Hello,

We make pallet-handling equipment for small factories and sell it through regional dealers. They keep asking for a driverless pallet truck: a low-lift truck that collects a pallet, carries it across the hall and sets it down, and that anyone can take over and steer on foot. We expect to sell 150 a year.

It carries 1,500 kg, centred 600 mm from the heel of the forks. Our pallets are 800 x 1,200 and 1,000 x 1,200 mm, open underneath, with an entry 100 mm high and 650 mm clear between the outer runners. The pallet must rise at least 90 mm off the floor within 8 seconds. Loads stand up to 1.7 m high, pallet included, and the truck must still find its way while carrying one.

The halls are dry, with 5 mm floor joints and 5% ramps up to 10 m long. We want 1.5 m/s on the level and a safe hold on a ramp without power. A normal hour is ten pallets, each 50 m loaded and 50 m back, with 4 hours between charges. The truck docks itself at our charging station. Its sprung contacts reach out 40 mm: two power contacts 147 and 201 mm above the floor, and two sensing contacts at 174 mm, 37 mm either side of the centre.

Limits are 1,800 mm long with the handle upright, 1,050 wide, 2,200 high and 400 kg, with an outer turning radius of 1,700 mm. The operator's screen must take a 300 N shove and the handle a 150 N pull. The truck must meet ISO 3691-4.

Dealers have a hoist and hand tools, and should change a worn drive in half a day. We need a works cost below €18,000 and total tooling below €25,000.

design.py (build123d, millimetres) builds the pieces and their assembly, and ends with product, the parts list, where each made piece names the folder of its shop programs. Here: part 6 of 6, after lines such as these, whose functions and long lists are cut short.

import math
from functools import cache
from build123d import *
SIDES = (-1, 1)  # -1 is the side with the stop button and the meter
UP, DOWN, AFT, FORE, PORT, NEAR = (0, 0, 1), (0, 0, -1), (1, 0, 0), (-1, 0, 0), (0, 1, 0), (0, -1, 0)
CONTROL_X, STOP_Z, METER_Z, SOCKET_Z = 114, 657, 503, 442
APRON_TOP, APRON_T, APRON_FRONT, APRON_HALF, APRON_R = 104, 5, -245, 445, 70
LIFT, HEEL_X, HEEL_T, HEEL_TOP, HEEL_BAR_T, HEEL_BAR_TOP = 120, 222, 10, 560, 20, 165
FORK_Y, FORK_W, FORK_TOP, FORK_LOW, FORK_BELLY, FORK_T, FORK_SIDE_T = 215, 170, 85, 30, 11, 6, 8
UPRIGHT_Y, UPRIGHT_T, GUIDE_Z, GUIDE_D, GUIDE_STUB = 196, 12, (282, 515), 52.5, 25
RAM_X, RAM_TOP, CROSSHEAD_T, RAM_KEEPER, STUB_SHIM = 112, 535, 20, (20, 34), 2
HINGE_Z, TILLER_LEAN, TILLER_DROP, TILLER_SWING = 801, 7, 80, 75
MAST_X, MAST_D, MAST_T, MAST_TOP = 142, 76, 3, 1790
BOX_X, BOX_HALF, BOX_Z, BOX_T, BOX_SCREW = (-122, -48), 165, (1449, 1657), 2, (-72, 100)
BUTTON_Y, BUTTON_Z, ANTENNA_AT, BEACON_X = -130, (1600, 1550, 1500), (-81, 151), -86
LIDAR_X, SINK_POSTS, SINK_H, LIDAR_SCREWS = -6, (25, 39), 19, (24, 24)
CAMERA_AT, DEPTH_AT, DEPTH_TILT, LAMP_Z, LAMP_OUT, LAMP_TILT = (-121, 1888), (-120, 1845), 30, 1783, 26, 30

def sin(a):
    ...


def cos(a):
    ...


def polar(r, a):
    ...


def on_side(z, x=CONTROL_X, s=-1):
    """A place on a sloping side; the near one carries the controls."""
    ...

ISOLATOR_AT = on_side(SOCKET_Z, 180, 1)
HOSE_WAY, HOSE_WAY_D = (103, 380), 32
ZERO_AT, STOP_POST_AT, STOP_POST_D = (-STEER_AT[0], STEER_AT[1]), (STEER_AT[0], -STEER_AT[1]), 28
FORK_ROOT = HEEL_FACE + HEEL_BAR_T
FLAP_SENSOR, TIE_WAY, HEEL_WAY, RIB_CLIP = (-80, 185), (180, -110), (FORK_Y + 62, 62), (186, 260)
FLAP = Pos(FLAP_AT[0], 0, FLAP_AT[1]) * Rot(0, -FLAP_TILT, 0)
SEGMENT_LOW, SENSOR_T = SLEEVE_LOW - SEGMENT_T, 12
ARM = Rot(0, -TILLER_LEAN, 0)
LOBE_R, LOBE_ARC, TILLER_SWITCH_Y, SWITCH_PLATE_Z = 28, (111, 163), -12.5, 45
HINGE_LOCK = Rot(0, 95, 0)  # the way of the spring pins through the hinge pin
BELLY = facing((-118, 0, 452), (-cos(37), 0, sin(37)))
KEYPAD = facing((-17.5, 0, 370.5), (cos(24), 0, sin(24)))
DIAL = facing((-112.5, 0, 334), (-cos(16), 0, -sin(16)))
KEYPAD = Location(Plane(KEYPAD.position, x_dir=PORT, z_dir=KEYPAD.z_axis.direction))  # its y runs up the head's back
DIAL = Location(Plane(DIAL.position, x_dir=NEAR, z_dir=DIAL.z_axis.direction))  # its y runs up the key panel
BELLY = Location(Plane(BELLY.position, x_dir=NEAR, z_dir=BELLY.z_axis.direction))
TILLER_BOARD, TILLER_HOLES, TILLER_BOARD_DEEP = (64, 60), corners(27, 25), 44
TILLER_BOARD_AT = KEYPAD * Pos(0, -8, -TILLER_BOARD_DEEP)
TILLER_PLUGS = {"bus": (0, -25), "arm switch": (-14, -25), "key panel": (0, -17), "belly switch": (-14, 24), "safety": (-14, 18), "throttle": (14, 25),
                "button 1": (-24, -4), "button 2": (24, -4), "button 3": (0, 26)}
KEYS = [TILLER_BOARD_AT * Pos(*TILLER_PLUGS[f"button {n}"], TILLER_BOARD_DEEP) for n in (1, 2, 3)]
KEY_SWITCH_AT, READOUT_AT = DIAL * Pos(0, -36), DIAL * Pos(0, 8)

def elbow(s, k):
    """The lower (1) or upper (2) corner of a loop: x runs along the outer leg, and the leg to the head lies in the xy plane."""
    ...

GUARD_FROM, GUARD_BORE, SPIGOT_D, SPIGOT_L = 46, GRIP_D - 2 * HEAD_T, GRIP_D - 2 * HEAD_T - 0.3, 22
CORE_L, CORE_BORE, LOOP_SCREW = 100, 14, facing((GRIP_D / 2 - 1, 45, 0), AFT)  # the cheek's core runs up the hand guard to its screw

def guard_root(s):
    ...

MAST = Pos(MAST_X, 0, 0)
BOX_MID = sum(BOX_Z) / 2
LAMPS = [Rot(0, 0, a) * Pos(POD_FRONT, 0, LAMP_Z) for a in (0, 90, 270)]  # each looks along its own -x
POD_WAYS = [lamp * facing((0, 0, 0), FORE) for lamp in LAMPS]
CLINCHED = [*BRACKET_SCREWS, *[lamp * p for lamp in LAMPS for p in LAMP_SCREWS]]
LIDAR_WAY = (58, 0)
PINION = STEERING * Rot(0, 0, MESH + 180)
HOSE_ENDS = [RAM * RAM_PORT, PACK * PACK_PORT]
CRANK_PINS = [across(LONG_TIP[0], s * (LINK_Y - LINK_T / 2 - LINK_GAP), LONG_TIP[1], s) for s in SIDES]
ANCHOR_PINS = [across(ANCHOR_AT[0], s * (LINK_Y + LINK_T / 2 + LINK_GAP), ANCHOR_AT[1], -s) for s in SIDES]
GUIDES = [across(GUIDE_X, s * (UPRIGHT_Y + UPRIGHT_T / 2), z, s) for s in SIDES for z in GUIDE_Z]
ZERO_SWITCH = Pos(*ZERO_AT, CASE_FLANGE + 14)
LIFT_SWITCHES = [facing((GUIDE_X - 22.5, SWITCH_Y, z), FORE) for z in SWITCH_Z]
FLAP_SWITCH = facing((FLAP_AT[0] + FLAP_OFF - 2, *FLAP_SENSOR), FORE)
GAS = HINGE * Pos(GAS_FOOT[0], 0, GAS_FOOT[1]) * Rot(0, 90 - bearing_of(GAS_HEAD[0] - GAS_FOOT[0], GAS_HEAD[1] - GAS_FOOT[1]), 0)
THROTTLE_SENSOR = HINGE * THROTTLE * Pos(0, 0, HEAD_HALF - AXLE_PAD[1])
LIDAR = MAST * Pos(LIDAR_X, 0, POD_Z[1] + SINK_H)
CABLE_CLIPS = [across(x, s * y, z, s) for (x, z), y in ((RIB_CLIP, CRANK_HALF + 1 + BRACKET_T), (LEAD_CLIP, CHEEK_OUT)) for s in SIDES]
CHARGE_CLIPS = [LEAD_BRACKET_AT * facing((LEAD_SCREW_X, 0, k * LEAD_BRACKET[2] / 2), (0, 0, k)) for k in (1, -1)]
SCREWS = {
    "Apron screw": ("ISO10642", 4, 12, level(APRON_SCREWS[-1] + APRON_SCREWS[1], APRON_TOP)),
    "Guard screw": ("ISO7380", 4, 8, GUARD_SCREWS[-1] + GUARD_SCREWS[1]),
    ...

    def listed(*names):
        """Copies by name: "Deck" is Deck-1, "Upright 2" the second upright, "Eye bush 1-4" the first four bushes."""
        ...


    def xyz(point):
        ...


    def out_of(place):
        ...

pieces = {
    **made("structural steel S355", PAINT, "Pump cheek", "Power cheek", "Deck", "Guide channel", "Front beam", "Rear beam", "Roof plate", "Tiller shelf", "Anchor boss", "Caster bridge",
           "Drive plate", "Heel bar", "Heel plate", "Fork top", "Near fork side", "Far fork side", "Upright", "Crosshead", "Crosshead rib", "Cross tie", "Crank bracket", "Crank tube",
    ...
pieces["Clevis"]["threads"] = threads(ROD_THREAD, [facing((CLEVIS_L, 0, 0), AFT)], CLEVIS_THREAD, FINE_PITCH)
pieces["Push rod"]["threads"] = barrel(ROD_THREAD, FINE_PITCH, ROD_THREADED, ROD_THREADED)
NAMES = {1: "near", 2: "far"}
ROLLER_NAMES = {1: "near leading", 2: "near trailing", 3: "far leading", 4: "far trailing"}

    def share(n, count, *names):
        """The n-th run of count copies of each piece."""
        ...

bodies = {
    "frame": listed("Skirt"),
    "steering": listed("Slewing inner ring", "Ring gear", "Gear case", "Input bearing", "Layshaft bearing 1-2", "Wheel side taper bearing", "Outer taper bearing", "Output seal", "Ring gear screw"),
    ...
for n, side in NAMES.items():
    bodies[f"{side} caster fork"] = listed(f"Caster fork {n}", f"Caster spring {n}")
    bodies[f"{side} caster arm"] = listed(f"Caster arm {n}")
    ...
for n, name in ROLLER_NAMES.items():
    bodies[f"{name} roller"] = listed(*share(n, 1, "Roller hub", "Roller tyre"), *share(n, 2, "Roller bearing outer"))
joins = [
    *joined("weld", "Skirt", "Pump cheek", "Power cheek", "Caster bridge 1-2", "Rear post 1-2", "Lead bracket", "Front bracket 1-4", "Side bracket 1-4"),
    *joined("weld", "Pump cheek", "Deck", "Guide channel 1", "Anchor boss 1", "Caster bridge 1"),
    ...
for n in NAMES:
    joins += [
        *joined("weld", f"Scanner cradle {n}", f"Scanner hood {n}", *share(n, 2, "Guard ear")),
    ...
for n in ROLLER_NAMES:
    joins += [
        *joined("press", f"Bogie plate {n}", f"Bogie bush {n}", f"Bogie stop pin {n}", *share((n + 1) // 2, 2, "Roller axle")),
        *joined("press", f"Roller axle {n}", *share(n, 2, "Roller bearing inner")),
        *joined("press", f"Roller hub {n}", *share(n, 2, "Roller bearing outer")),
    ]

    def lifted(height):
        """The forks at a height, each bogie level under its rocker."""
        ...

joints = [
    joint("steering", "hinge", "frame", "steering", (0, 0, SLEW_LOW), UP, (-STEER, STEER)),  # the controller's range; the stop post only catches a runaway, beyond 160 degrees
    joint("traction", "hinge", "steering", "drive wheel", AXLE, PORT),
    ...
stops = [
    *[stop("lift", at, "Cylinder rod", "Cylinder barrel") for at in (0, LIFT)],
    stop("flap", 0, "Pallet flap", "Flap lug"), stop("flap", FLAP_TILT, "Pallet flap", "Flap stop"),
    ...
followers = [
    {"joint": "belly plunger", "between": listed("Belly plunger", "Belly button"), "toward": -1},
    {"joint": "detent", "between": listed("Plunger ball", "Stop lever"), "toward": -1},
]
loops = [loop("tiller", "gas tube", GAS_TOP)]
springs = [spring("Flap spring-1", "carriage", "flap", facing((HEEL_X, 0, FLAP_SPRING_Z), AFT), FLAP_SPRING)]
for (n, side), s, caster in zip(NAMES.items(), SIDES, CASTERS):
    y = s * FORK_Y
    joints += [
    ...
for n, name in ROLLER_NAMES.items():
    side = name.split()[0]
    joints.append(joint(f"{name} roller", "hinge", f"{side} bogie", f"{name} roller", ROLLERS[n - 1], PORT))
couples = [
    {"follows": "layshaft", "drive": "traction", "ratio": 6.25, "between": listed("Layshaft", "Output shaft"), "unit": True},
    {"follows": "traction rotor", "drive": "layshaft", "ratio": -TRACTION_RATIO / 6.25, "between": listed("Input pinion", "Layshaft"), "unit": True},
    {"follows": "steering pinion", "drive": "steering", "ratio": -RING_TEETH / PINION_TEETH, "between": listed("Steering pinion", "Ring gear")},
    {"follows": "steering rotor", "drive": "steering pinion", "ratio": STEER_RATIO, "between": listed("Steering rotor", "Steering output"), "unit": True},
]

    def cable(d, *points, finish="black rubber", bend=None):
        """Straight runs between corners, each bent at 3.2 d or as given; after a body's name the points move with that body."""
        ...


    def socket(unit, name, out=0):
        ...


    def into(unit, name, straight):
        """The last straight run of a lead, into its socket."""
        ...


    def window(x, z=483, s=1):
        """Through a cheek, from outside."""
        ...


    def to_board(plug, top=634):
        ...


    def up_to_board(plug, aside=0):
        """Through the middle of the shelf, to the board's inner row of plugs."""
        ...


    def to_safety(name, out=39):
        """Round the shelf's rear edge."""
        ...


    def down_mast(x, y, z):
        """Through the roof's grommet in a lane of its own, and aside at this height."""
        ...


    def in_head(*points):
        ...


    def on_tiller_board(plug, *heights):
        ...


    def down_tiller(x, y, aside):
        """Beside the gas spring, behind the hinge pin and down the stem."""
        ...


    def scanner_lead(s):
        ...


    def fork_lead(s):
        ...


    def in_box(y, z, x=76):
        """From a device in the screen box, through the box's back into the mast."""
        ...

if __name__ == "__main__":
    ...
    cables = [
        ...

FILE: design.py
        *[cable(5, socket(f"{a} contactor", "below"), socket(f"{b} contactor", "above")) for a, b in (("main", "pump"), ("pump", "charging"))],
        cable(6, *scanner_lead(-1), *to_safety("near scanner")),
        cable(6, *scanner_lead(1), (60, 110, 578), (60, -110, 578), *to_safety("far scanner")),
        cable(4, (APRON_FRONT, -211, 86), (-200, -209.5, 85.5), (-140, -209.5, 85.5), (-50, -208, 300), (-50, -211, 550), *to_safety("bumper")),
        cable(5, on_side(STOP_Z) * Pos(0, 0, -45), on_side(STOP_Z) * Pos(0, 0, -78), *into("safety", "side stop", 25)),
        cable(4, on_side(METER_Z) * Pos(0, 0, -40), on_side(METER_Z) * Pos(0, 0, -70), *window(38, 483, -1), (80, -128, 582), (80, -128, 634), *to_board("meter")),  # meter
        cable(4, (-122, 205, 552.5), (-122, 205, 618), *into("computer", "battery", 24)),  # the battery's CAN lead
        cable(4, *into("speaker", "sound", 21)[::-1], (-12, -200, 485), *up_to_board("speaker")),
        cable(4, ZERO_SWITCH * Pos(0, 0, 95), (*ZERO_AT, 550), *up_to_board("steering zero")),
        cable(4, LIFT_SWITCHES[0] * Pos(0, 0, 50), LIFT_SWITCHES[0] * Pos(0, 0, 75), (40, 60, 570), *up_to_board("lift low")),
        cable(4, LIFT_SWITCHES[1] * Pos(0, 0, 50), LIFT_SWITCHES[1] * Pos(0, 0, 85), (70, -88, 634), *to_board("lift high")),
        cable(4, *fork_lead(-1), (90, -118, 634), *to_board("near fork")),  # near fork tip
        cable(4, *fork_lead(1), (76, 170, 645), (76, -98, 640), *to_board("far fork")),  # far fork tip
        cable(4, "carriage", FLAP_SWITCH * Pos(0, 0, 50), FLAP_SWITCH * Pos(0, 0, 68), (*TIE_WAY, 300), (*TIE_WAY, 410), "frame", (110, -108, 590), (100, -108, 634), *to_board("pallet")),  # pallet switch
        cable(4, (40, 0, HINGE_Z + SEGMENT_LOW - SENSOR_T / 2), (62, 0, 650), (62, -78, 634), *to_board("angle sensor")),  # tiller angle sensor
        cable(6, "tiller", *on_tiller_board("bus", 5), *in_head(TILLER_BOARD_AT * Pos(2, -38, 5)), *down_tiller(-3, 14, 3), *to_board("tiller", 637)),  # 24 V and CAN to the tiller
        cable(5, "tiller", *on_tiller_board("safety", 1.6, 19), *in_head(TILLER_BOARD_AT * Pos(-12, -42, 19)), *down_tiller(0, -14, -3.5), (-30, -60, 642), socket("safety", "tiller")),  # belly switch, arm's switch and key
        cable(3, "tiller", *in_head(*[ARM * Pos(*p) for p in ((0, TILLER_SWITCH_Y, 69), (0, TILLER_SWITCH_Y, 80), (-7, -15, 110), (-7, -15, 298))], TILLER_BOARD_AT * Pos(-14, -35, 4)), *on_tiller_board("arm switch", 4)),  # arm's switch
        cable(3, "tiller", *in_head(BELLY * Pos(0, -12, 3), BELLY * Pos(0, -22, 3), BELLY * Pos(0, -22, -16), (-100, 0, 406), (-68, 0, 402)), *on_tiller_board("belly switch")),  # belly switch
        cable(3, "tiller", THROTTLE_SENSOR * Pos(*polar(15, 20), -14), THROTTLE_SENSOR * Pos(*polar(18, 30), -26), *on_tiller_board("throttle")),
        *[cable(2, "tiller", *in_head(p * Pos(0, 0, -20), p * Pos(0, 0, 1.6 - TILLER_BOARD_DEEP))) for p in KEYS],  # buttons
        *[cable(2.5, "tiller", *in_head(a, DIAL * Pos(y, -20, -28), DIAL * Pos(y, -20, -50), TILLER_BOARD_AT * Pos(-y, TILLER_PLUGS["key panel"][1], 0))) for a, y in ((KEY_SWITCH_AT * Pos(0, 0, -22), -2), (READOUT_AT * Pos(0, -12, -12), 2))],
        cable(6, (54, 40, BOX_MID), (72, 30, BOX_MID), *in_box(5, 0, 80), *down_mast(123, 8.5, 702), (66, 58, 660), (-52, 58, 660), *into("network", "display", 22)),
        cable(6, (65, BUTTON_Y, BUTTON_Z[0]), (82, BUTTON_Y + 6, BUTTON_Z[0]), (66, -60, BOX_MID + 12), *in_box(-4, 6, 72), *down_mast(123, -2.5, 695), (110, -184, 690), *into("safety", "mast stop", 30)),  # with selector and reset
        *[cable(3, (60, BUTTON_Y + 6, z), (78, BUTTON_Y + 6, z), (78, BUTTON_Y + 6, BUTTON_Z[0] - 4), (65, BUTTON_Y + 6, BUTTON_Z[0] - 4)) for z in BUTTON_Z[1:]],
        cable(4, (MAST_X + BEACON_X, 0, BOX_Z[1] - 16), (MAST_X + BEACON_X, 0, BOX_Z[1] - 26), (76, -8, BOX_MID + 45), *in_box(-7, -2), *down_mast(123, -8.5, 702), (100, -124, 650), *to_board("beacon")),
        *[cable(3, (MAST_X + ANTENNA_AT[0], s * ANTENNA_AT[1], BOX_Z[1] - 12), (MAST_X + ANTENNA_AT[0], s * ANTENNA_AT[1], BOX_MID + 76), (74, s * 100, BOX_MID + 70), (72, s * 30, BOX_MID - 7), *in_box(3 + 2 * s, -7),
                *down_mast(119.5 + 3.5 * s, 3, 695), *into("computer", f"antenna {n}", 40)) for n, s in zip(NAMES, SIDES)],
        cable(6, LIDAR * Pos(42, 0, 6), LIDAR * Pos(LIDAR_WAY[0] - LIDAR_X, 0, 6), (MAST_X + LIDAR_WAY[0], 0, 1870), (130, 14, 1810), (128, 16, 1500), *down_mast(116, 8.5, 702), (58, 68, 668), (-50, 68, 668), *into("network", "lidar", 24)),
        *[cable(5, (MAST_X + at[0] + 12, 0, z), (MAST_X - 45, 0, z), (122, y - 12, 1805), (122, y - 12, 1500), *down_mast(116, y, 693 - y), (64, -56, 660), (-54, -56, 660), *into("network", name, 22))
          for name, at, z, y in (("camera", CAMERA_AT, CAMERA_AT[1], -2), ("depth", DEPTH_AT, DEPTH_AT[1] + 4, -8))],
        *[cable(3, MAST * lamp * Pos(-14, 0, 0), MAST * lamp * Pos(22, 0, 0), MAST * lamp * Pos(30, 0, 24), MAST * lamp * Pos(58, 0, 24), (130 + 4 * k, -16, 1740), *down_mast(115.5 + 4 * k, -12.6, 708), (104, -100, 655),
                *to_board(f"projector {k + 1}")) for k, lamp in enumerate(LAMPS)],
    ]

    # Order of assembly

    def put(way, travel, *names):
        return [{"put": [c for name in names for c in ([name] if name[0] == "@" else listed(name))], "from": xyz(way), "travel": travel}]

    def first(*names):
        return [{"put": listed(*names)}]

    def led(path, *names):
        return [{**put(UP, 0, *names)[0], "path": [xyz(move) for move in path]}]

    def sides(travel, name, inward=False):
        """The near and the far copy, each from its own side."""
        return [step for n, s in zip(NAMES, SIDES) for step in put((0, -s if inward else s, 0), travel, f"{name} {n}")]

    def each(name, places, travel, start=1, way=1):
        """Copies that come along the z of their places; those from one side share a step."""
        steps = {}
        for n, place in enumerate(places, start):
            steps.setdefault(tuple(xyz(out_of(place) * way)), []).append(f"{name} {n}")
        return [step for direction, names in steps.items() for step in put(direction, travel, *names)]

    def drive(name, start=1, count=None, travel=None):
        _, _, length, places = SCREWS[name]
        return each(name, places[start - 1:][:count], travel or length + 2, start)

    def group(name, *steps):
        return [{"group": name, "steps": sum(steps, [])}]

    def roller_steps(n):
        return group(f"roller {n}", first(f"Roller hub {n}", f"Roller tyre {n}"), put(PORT, 100, f"Roller axle {n}"),
                     *[put(way, 40, *share(k, 1, "Roller bearing inner", "Roller bearing outer")) + put(way, 20, f"Roller shim {k}") for k, way in ((2 * n - 1, NEAR), (2 * n, PORT))])

    def fork_steps(n):
        """Bogie, rocker and push rod go up into a fork as one."""
        side, (a, b) = NAMES[n], (2 * n - 1, 2 * n)
        return [*roller_steps(a), *roller_steps(b),
                *group(f"{side} bogie", first(f"Bogie plate {a}"), put(NEAR, 20, f"Bogie bush {a}"), put(PORT, 20, f"@roller {a}"), put(PORT, 20, f"@roller {b}"), put(PORT, 20, f"Bogie plate {b}"), put(PORT, 20, f"Bogie bush {b}")),
                *group(f"{side} rod", first(f"Rod eye {n}"), put(FORE, 20, f"Push rod {n}"), put(NEAR, 25, f"Eye bush {a}"), put(PORT, 25, f"Eye bush {b}"), put(FORE, 60, f"Rod locknut {n}"), put(FORE, 40, f"Clevis {n}")),
                *group(f"{side} rocker", first(f"Rocker hub {n}"), put(NEAR, 50, f"Rocker arm {a}"), put(PORT, 50, f"Rocker arm {b}"), put(NEAR, 30, f"Rocker bush {a}"), put(PORT, 30, f"Rocker bush {b}"),
                       put(UP, 100, f"@{side} bogie"), put(NEAR, 140, f"Bogie pin {n}"), put(NEAR, 10, f"Bogie circlip {a}"), put(PORT, 10, f"Bogie circlip {b}"),
                       put(NEAR, 25, f"Bogie stop pin {a}"), put(PORT, 25, f"Bogie stop pin {b}"),
                       put(UP, 60, f"@{side} rod"), put(NEAR, 140, f"Rod pin {n}"), put(NEAR, 10, f"Rod circlip {a}"), put(PORT, 10, f"Rod circlip {b}")),
                *put(DOWN, 100, f"@{side} rocker"), *put(PORT, 180, f"Rocker shaft {n}"), *drive("Shaft set screw", n, 1),
                *put((0, -SIDES[n - 1], 0), 62, f"Clevis pin {n}"), *put(NEAR, 8, f"Clevis circlip {a}"), *put(PORT, 8, f"Clevis circlip {b}"),
                *group(f"{side} tip sensor", first(f"Tip bracket {n}"), put(AFT, 30, f"Tip sensor {n}"), drive("Tip sensor screw", a, 2)), *put(DOWN, 80, f"@{side} tip sensor")]

    def loop_steps(n, s):
        side = NAMES[n].capitalize()
        return group(f"{NAMES[n]} loop", first(f"{side} cheek"), put(out_of(guard_root(s)), CORE_L + 5, f"Hand guard {n}"), drive("Loop screw", n, 1),
                     put(elbow(s, 1).x_axis.direction, SPIGOT_L + 5, f"{side} grip"))

    def scanner_steps(n, s):
        look = Vector(-cos(45), s * sin(45), 0)
        return [*group(f"{NAMES[n]} scanner", first(f"Scanner hood {n}"), put(look, 70, f"Scanner cradle {n}"), put(DOWN, 10, *share(n, 2, "Guard ear")),
                       put(DOWN, 80, *share(n, 1, "Safety scanner", "Scanner window")), drive("Scanner screw", 2 * n - 1, 2)), *put(UP, 20, f"@{NAMES[n]} scanner")]

    ARM_UP, ARM_AFT, SIDE_OUT = out_of(ARM), ARM.x_axis.direction, out_of(on_side(STOP_Z))
    order = [
        *first("Skirt"), *put(AFT, 450, "Pump cheek", "Power cheek"), *put(UP, 280, "Deck"), *put(AFT, 100, "Guide channel 1-2"), *put(UP, 40, "Front beam", "Rear beam"), *put(UP, 20, "Roof plate"),
        *put(FORE, 60, "Tiller shelf", "Switch bar"), *sides(35, "Anchor boss", True), *put(DOWN, 150, "Caster bridge 1-2"), *put(AFT, 20, "Rear post 1-2", "Lead bracket"), *put(FORE, 20, "Front bracket 1-4"),
        *put(NEAR, 20, "Side bracket 1-2"), *put(PORT, 20, "Side bracket 3-4"), *put(DOWN, 60, "Bumper rail"),
        *[step for n in NAMES for step in put(DOWN, 170, *share(n, 1, "Caster plate", "Caster fork", "Caster arm", "Caster spring", "Caster wheel"))], *drive("Caster screw", travel=160),
        *put(FORE, 60, "Lift switch 1-2"), *put(AFT, 14, "Switch nut 3", "Switch nut 5"), *put(FORE, 45, "Switch nut 4", "Switch nut 6"),
        *[step for n, p in enumerate(CHARGE_CLIPS, 1) for copy in (f"Charging lead clip {n}", f"Cable clip screw {n + len(CABLE_CLIPS)}") for step in led([out_of(p) * 20, (450, 0, 0)], copy)],

        *[step for n, side in NAMES.items() for step in group(f"{side} link", first(f"Connecting link {n}"), put(PORT, 25, *share(n, 2, "Link bush")))],
        *group("crank", first("Crank tube"), sides(80, "Long arm"), sides(50, "Short arm"), sides(40, "Crank bush"), sides(30, "Clevis bush"), sides(30, "Crank pin"),
               put(NEAR, 30, "@near link"), put(PORT, 30, "@far link"), each("Link circlip", CRANK_PINS, 6)),
        *group("flap", first("Pallet flap"), put(FORE, 10, "Flap ear 1-2"), drive("Flap peg screw"), put(-FLAP.x_axis.direction, 10, "Flap peg nut")),
        *group("carriage", first("Heel bar"), put(UP, 20, "Heel plate"), put(AFT, 20, "Near fork side 1-2", "Far fork side 1-2", "Flap lug 1-2", "Flap stop"), put(UP, 20, "Fork top 1-2"),
               put(DOWN, 70, "Lead conduit 1-2"), put(FORE, 20, "Upright 1-2", "Crank bracket 1-2"),
               put(FORE, 70, "Crosshead", "Cross tie"), put(FORE, 130, "Crosshead rib 1-2"),
               *[group(f"guide {n}", first(f"Roller stub {n}", f"Guide roller {n}"), put(-out_of(p), 16, f"Stub shim {n}")) + led([out_of(p) * (UPRIGHT_T + 0.5), (-70, 0, 0)], f"@guide {n}") for n, p in enumerate(GUIDES, 1)],
               put(FORE, 100, "@crank"), put(NEAR, 530, "Crank shaft"), sides(10, "Shaft circlip"), fork_steps(1), fork_steps(2), drive("Tip screw"),
               put(FORE, 60, "Pallet switch"), put(AFT, 20, "Switch nut 7"), put(FORE, 40, "Switch nut 8"), drive("Spring peg screw"),
               put(FORE, 25, "Heel grommet 1-2"), put(UP, 15, "Tie grommet"), sides(10, "Cable clip"), drive("Cable clip screw", 1, 2)),
        *put(DOWN, 560, "@carriage"),
        *sides(60, "Anchor pin"), *drive("Anchor set screw", travel=230), *each("Link circlip", ANCHOR_PINS, 6, 3),
        *put(NEAR, 30, "Pump manifold", "Pump motor", "Oil tank"), *drive("Pack screw"),

        *group("gearbox", first("Gear case", "Input pinion", "Input bearing", "Layshaft", "Layshaft bearing 1-2", "Output shaft", "Wheel side taper bearing", "Outer taper bearing", "Output seal"),
               put(NEAR, 100, "Wheel hub", "Drive tyre"), drive("Hub screw"), put(UP, 50, "Ring gear"), put(UP, 30, "Slewing outer ring", "Slewing inner ring"), drive("Ring gear screw")),
        *group("traction motor", first("Traction motor", "Traction rotor"), put(AFT, 10, "Motor key", "Brake key"), put(UP, 70, "Brake magnet", "Brake disc"), drive("Brake screw"), put(UP, 30, "Traction encoder"), drive("Encoder screw")),
        *group("steering motor", first("Steering gearbox", "Steering output", "Steering motor", "Steering rotor"), put(PINION.x_axis.direction, 10, "Pinion key"), put(DOWN, 45, "Steering pinion"), put(DOWN, 8, "Pinion circlip")),
        *group("drive unit", first("Drive plate"), put(UP, 90, "Steering zero switch"), put(DOWN, 70, "Switch nut 1"), put(UP, 30, "Switch nut 2"),
               put(DOWN, 60, "@gearbox"), drive("Slewing screw"), put(UP, 80, "@traction motor"), drive("Motor screw"), put(UP, 90, "@steering motor"), drive("Steering screw"),
               put(DOWN, 80, "Stop post"), drive("Stop post screw"), put(UP, 10, "Ball seat 1"), put(UP, 10, "Ball washer 1"),
               put(UP, 20, "Cylinder barrel", "Cylinder rod"), put(UP, 40, "Cylinder screw 1-2"), put(UP, 10, "Ball washer 2"), put(UP, 10, "Ball seat 2")),
        *put(DOWN, 560, "@drive unit"), *put(DOWN, 350, "Drive washer 1-8"), *drive("Drive bolt", travel=350), *put(UP, 10, "Crosshead washer"), *put(UP, 50, "Crosshead screw"),
        *put(NEAR, 15, "Hose grommet"), *led([(0, -12, 0), (HOSE_WAY[0] - RAM_X, 0, 0), (0, -230, 0)], "Hose end 1"), *put(out_of(HOSE_ENDS[1]), 12, "Hose end 2"),

        *sides(15, "Upper slot grommet"), *put(PORT, 15, "Lower slot grommet", "Cable clip 4"), *put(NEAR, 15, "Pump slot grommet", "Cable clip 3"),
        *drive("Cable clip screw", 3, 2), *put(UP, 20, "Deck grommet 1-2"),
        *put(PORT, 30, "Traction drive", "Steering drive", "Converter", "Fuse box", "Contactor 1-3"), *drive("Power unit screw"), *put(NEAR, 30, "Speaker"), *drive("Speaker screw"),
        *put(UP, 280, "Battery"), *drive("Battery screw"),
        *group("shelf", first("Electrical shelf"), put(DOWN, 15, "Board standoff 1-4"), put(UP, 20, "Navigation computer", "Safety controller", "Ethernet switch", "IO board"), drive("Shelf unit screw"), drive("Board screw")),
        *put(FORE, 260, "@shelf"), *drive("Shelf screw"),

        *group("belly button", first("Belly button"), put(-out_of(BELLY), 30, "Belly insert 1-2")),
        *group("tiller head", first("Tiller head"), led([(0, -2, 0), out_of(KEYPAD) * 8, (0, -35, 0), out_of(KEYPAD) * 120], "Throttle sensor", "Throttle rotor"), drive("Throttle sensor screw"),
               put(out_of(BELLY), 30, "Belly switch", "Belly plunger"), drive("Belly switch screw"), put(out_of(BELLY), 30, "Belly spring 1-2"), put(out_of(BELLY), 30, "@belly button"),
               put(-out_of(BELLY), 180, "Belly guide 1-2"), put(out_of(KEYPAD), 70, "Tiller board"), drive("Tiller board screw"),
               put(NEAR, 150, "Grip axle", "Throttle rod"), put(NEAR, 50, "Near throttle"), put(PORT, 50, "Far throttle")),
        *group("key panel", first("Key panel"), put(out_of(DIAL), 20, "Tiller display", "Tiller display glass 1-2"), put(out_of(DIAL), 30, "Key switch", "Key"), put(-out_of(DIAL), 25, "Button nut 1")),
        *group("head lid", first("Head lid"), put(out_of(KEYPAD), 30, "Tiller button 1-3"), put(-out_of(KEYPAD), 25, "Button nut 2-4")),
        *loop_steps(1, -1), *loop_steps(2, 1),
        *group("tiller arm", first("Arm tube"), put(-ARM_UP, 50, "Arm lug 1-2"), put(-ARM_UP, 90, "Switch plate"), sides(15, "Hinge bush"), put(-ARM_UP, 80, "Tiller switch"), put(-ARM_UP, 30, "Tiller switch nut 1"),
               put(ARM_UP, 270, "Tiller switch nut 2"), led([(0, 6, 0), out_of(GAS) * -230], "Gas spring rod", "Gas spring tube"), put(NEAR, 70, "Gas spring pin"),
               put(ARM_UP, 70, "@tiller head"), put(NEAR, 150, "Grip bar"), put(NEAR, 40, "@near loop"), put(PORT, 40, "@far loop"), drive("Grip screw"),
               put(out_of(DIAL), 40, "@key panel"), drive("Key panel screw"), put(out_of(KEYPAD), 40, "@head lid"), drive("Lid screw")),
        *group("tiller stem", first("Tiller stem"), put(UP, 20, "Knuckle lug 1-2"), put(DOWN, 130, "Bearing ring"), put(DOWN, 110, "Stem bearing inner 2", "Stem bearing outer 2"), put(DOWN, 110, "Tiller flange"), drive("Ring screw"),
               put(DOWN, 50, "Stem bearing inner 1", "Stem bearing outer 1"), put(DOWN, 35, "Stem circlip"), put(DOWN, 30, "Stop lever"), put(DOWN, 35, "Stop segment"), drive("Segment screw"),
               put(DOWN, 20, "Tiller angle sensor", "Angle sensor rotor"), drive("Angle sensor screw")),
        *put(UP, 120, "@tiller stem"), *drive("Flange screw"), *put(AFT, 25, "Ball plunger", "Plunger ball"),
        *put(UP, 100, "@tiller arm"), *put(NEAR, 80, "Hinge stop pin"), *put(NEAR, 100, "Hinge pin"), *put(out_of(HINGE_LOCK), 42, "Hinge spring pin 1-2"),
        *put(-ARM_AFT, 60, "Front shroud"), *put(ARM_AFT, 50, "Rear shroud"), *drive("Shroud screw"), *drive("Rear shroud screw"), *sides(20, "Hub cap"), *drive("Hub cap screw"),

        *group("screen box", first("Screen box"), sides(10, "Box side"), put(FORE, 50, "Touch display", "Display glass"), put(AFT, 15, "Display nut 1-4"),
               put(FORE, 60, "Stop button 2", "Stop button head 2"), put(FORE, 60, "Mode selector", "Selector knob"), put(FORE, 60, "Reset button", "Reset cap"), put(AFT, 50, "Panel nut 3-5"),
               put(UP, 25, "Beacon", "Beacon dome"), put(DOWN, 16, "Panel nut 6"), *[put(UP, 20, *share(n, 1, "Antenna socket", "Antenna")) for n in NAMES], put(DOWN, 14, "Antenna nut 1-2")),
        *group("pod lid", first("Pod lid"), put(DOWN, 10, "Lid flange 1-2"), put(UP, 10, "Lid grommet"), put(UP, 10, "Lidar sink"), drive("Sink screw"), put(UP, 10, "Lidar", "Lidar window"), drive("Lidar screw")),
        *group("pod shell", first("Pod shell"), each("Clinch nut", CLINCHED, 5, way=-1)),
        *group("mast", first("Mast foot"), put(UP, 20, "Mast tube"), put(UP, 20, "Mast gusset 1-3"), put(FORE, 30, "Box saddle 1-2"), put(FORE, 20, "Box back"), put(UP, 40, "Pod floor"), put(FORE, 160, "@pod shell"),
               put(AFT, 40, "Pod back"), put(UP, 130, "Mast bush"), put(FORE, 10, "Camera bracket", "Depth bracket"), drive("Bracket screw"), *[put(-p.x_axis.direction, 10, f"Lamp fork {n}") for n, p in enumerate(LAMPS, 1)], drive("Lamp fork screw"),
               each("Pod grommet", POD_WAYS, 10), put(FORE, 10, "Camera grommet 1-2", "Box grommet"),
               *[put(-p.x_axis.direction, 50, *share(n, 1, "Warning projector", "Projector lens")) for n, p in enumerate(LAMPS, 1)], drive("Lamp pivot screw"),
               put(FORE, 50, "Depth camera"), drive("Depth camera screw"), put(FORE, 50, "Camera", "Camera lamp 1-4"), drive("Camera screw"), put(UP, 40, "@pod lid"), drive("Pod screw"),
               put(FORE, 80, "@screen box"), drive("Box screw")),
        *put(UP, 15, "Roof grommet"), *put(UP, 20, "@mast"), *drive("Mast screw"),

        *put(FORE, 12, "Skirt grommet 1-2"), *put(UP, 20, "Near apron", "Far apron"), *drive("Apron screw"), *put(UP, 10, "Apron grommet 1-2"), *put(DOWN, 40, "Bumper edge"), *scanner_steps(1, -1), *scanner_steps(2, 1), *drive("Guard screw"),
        *group("charging block", first("Charging block"), put(FORE, 10, "Charging bar 1-2", "Charging pad 1-2"), drive("Contact screw"), drive("Contact stud"), put(AFT, 25, "Contact sleeve 1-4"),
               put(AFT, 15, "Bar lug 1-2", "Pad lug 1-2"), put(AFT, 15, "Contact washer 1-4"), put(AFT, 15, "Contact nut 1-4"), put(AFT, 25, "Charging box")),
        *put(FORE, 20, "@charging block"), *drive("Charger screw"), *put(UP, 60, "Cover clip 1-2"), *drive("Clip screw"),
        *group("control shell", first("Control shell"), put(PORT, 20, "Shell tab 1-2", "Shell corner 1"), put(SIDE_OUT, 10, "Stop legend"), put(SIDE_OUT, 60, "Stop button 1", "Stop button head 1"),
               put(SIDE_OUT, 40, "Charging socket", "Socket cap"), put(SIDE_OUT, 50, "Battery meter", "Meter glass"), put(-SIDE_OUT, 50, "Panel nut 1-2", "Meter nut")),
        *group("plain shell", first("Plain shell"), put(NEAR, 20, "Shell tab 3-4", "Shell corner 2"), put(out_of(ISOLATOR_AT), 60, "Battery isolator", "Isolator knob"),
               put(-out_of(ISOLATOR_AT), 55, "Meter nut 2")),
        *led([(0, 0, 65), (0, -150, 0)], "@control shell"), *led([(0, 0, 65), (0, 150, 0)], "@plain shell"), *drive("Shell screw"),
        *put(AFT, 20, "Back panel"), *drive("Back screw"), *put(AFT, 30, "Flap spring"), *put(AFT, 30, "@flap"), *sides(20, "Flap pivot"),
        *put(UP, 20, "Cover post 1-2"), *put(FORE, 260, "Front cover"), *drive("Cover screw"),
    ]

    product = {
        "name": "Autonomous pallet truck",
        "yearly": 150,
        "pieces": pieces,
        "bodies": bodies,
        "joins": joins,
        "joints": joints,
        "stops": stops,
        "loops": loops,
        "couples": couples,
        "followers": followers,
        "springs": springs,
        "rolls": {"along": list(AFT), "driven_by": "traction",
                  "wheels": [["traction", "Drive tyre-1"], *[[f"{name} roller", f"Roller tyre-{n}"] for n, name in ROLLER_NAMES.items()], *[[f"{side} caster wheel", f"Caster wheel-{n}"] for n, side in NAMES.items()]]},
        "drives": [
            {"joint": "traction", "by": listed("Traction motor", "Traction rotor"), "rated": 90, "peak": 270, "speed": 900, "brake": True, "with": "steering"},
            {"joint": "steering", "by": listed("Steering motor", "Steering rotor"), "rated": 245, "peak": 700, "speed": 84},
            {"joint": "lift", "by": listed("Cylinder barrel", "Cylinder rod"), "rated": 17500, "peak": 20000, "speed": 20, "brake": True},  # the power pack drives the cylinder, and its check valve holds the load
        ],
        # The pallet lies on both forks; its centre is midway between them
        "tools": [{"on": "Fork top-1", "at": [FORK_ROOT + 600, 0, FORK_TOP], "payload_kg": 1500}],
        "carries": [{"on": listed("Fork top 1-2"), "newtons": 14700}],
        "cables": cables,
        "order": order,
        "show": [
            {"move": {"traction": 400}, "seconds": 1.5},
            *[lifted(LIFT * k / 3) for k in (1, 2, 3)],
            {"move": {"traction": 0, "steering": 45, "tiller": 50}, "seconds": 1.5},
            {"move": {"steering": -45, "tiller swivel": -45}, "seconds": 1},
            {"move": {"steering": 0, "tiller swivel": 0, "tiller": 0}, "seconds": 0.8},
            *[lifted(LIFT * k / 3) for k in (2, 1, 0)],
        ],
        "spec": {
            "grams": 335000,
            "volts": 48, "watts": 2900, "run_hours": 4,
        },
    }
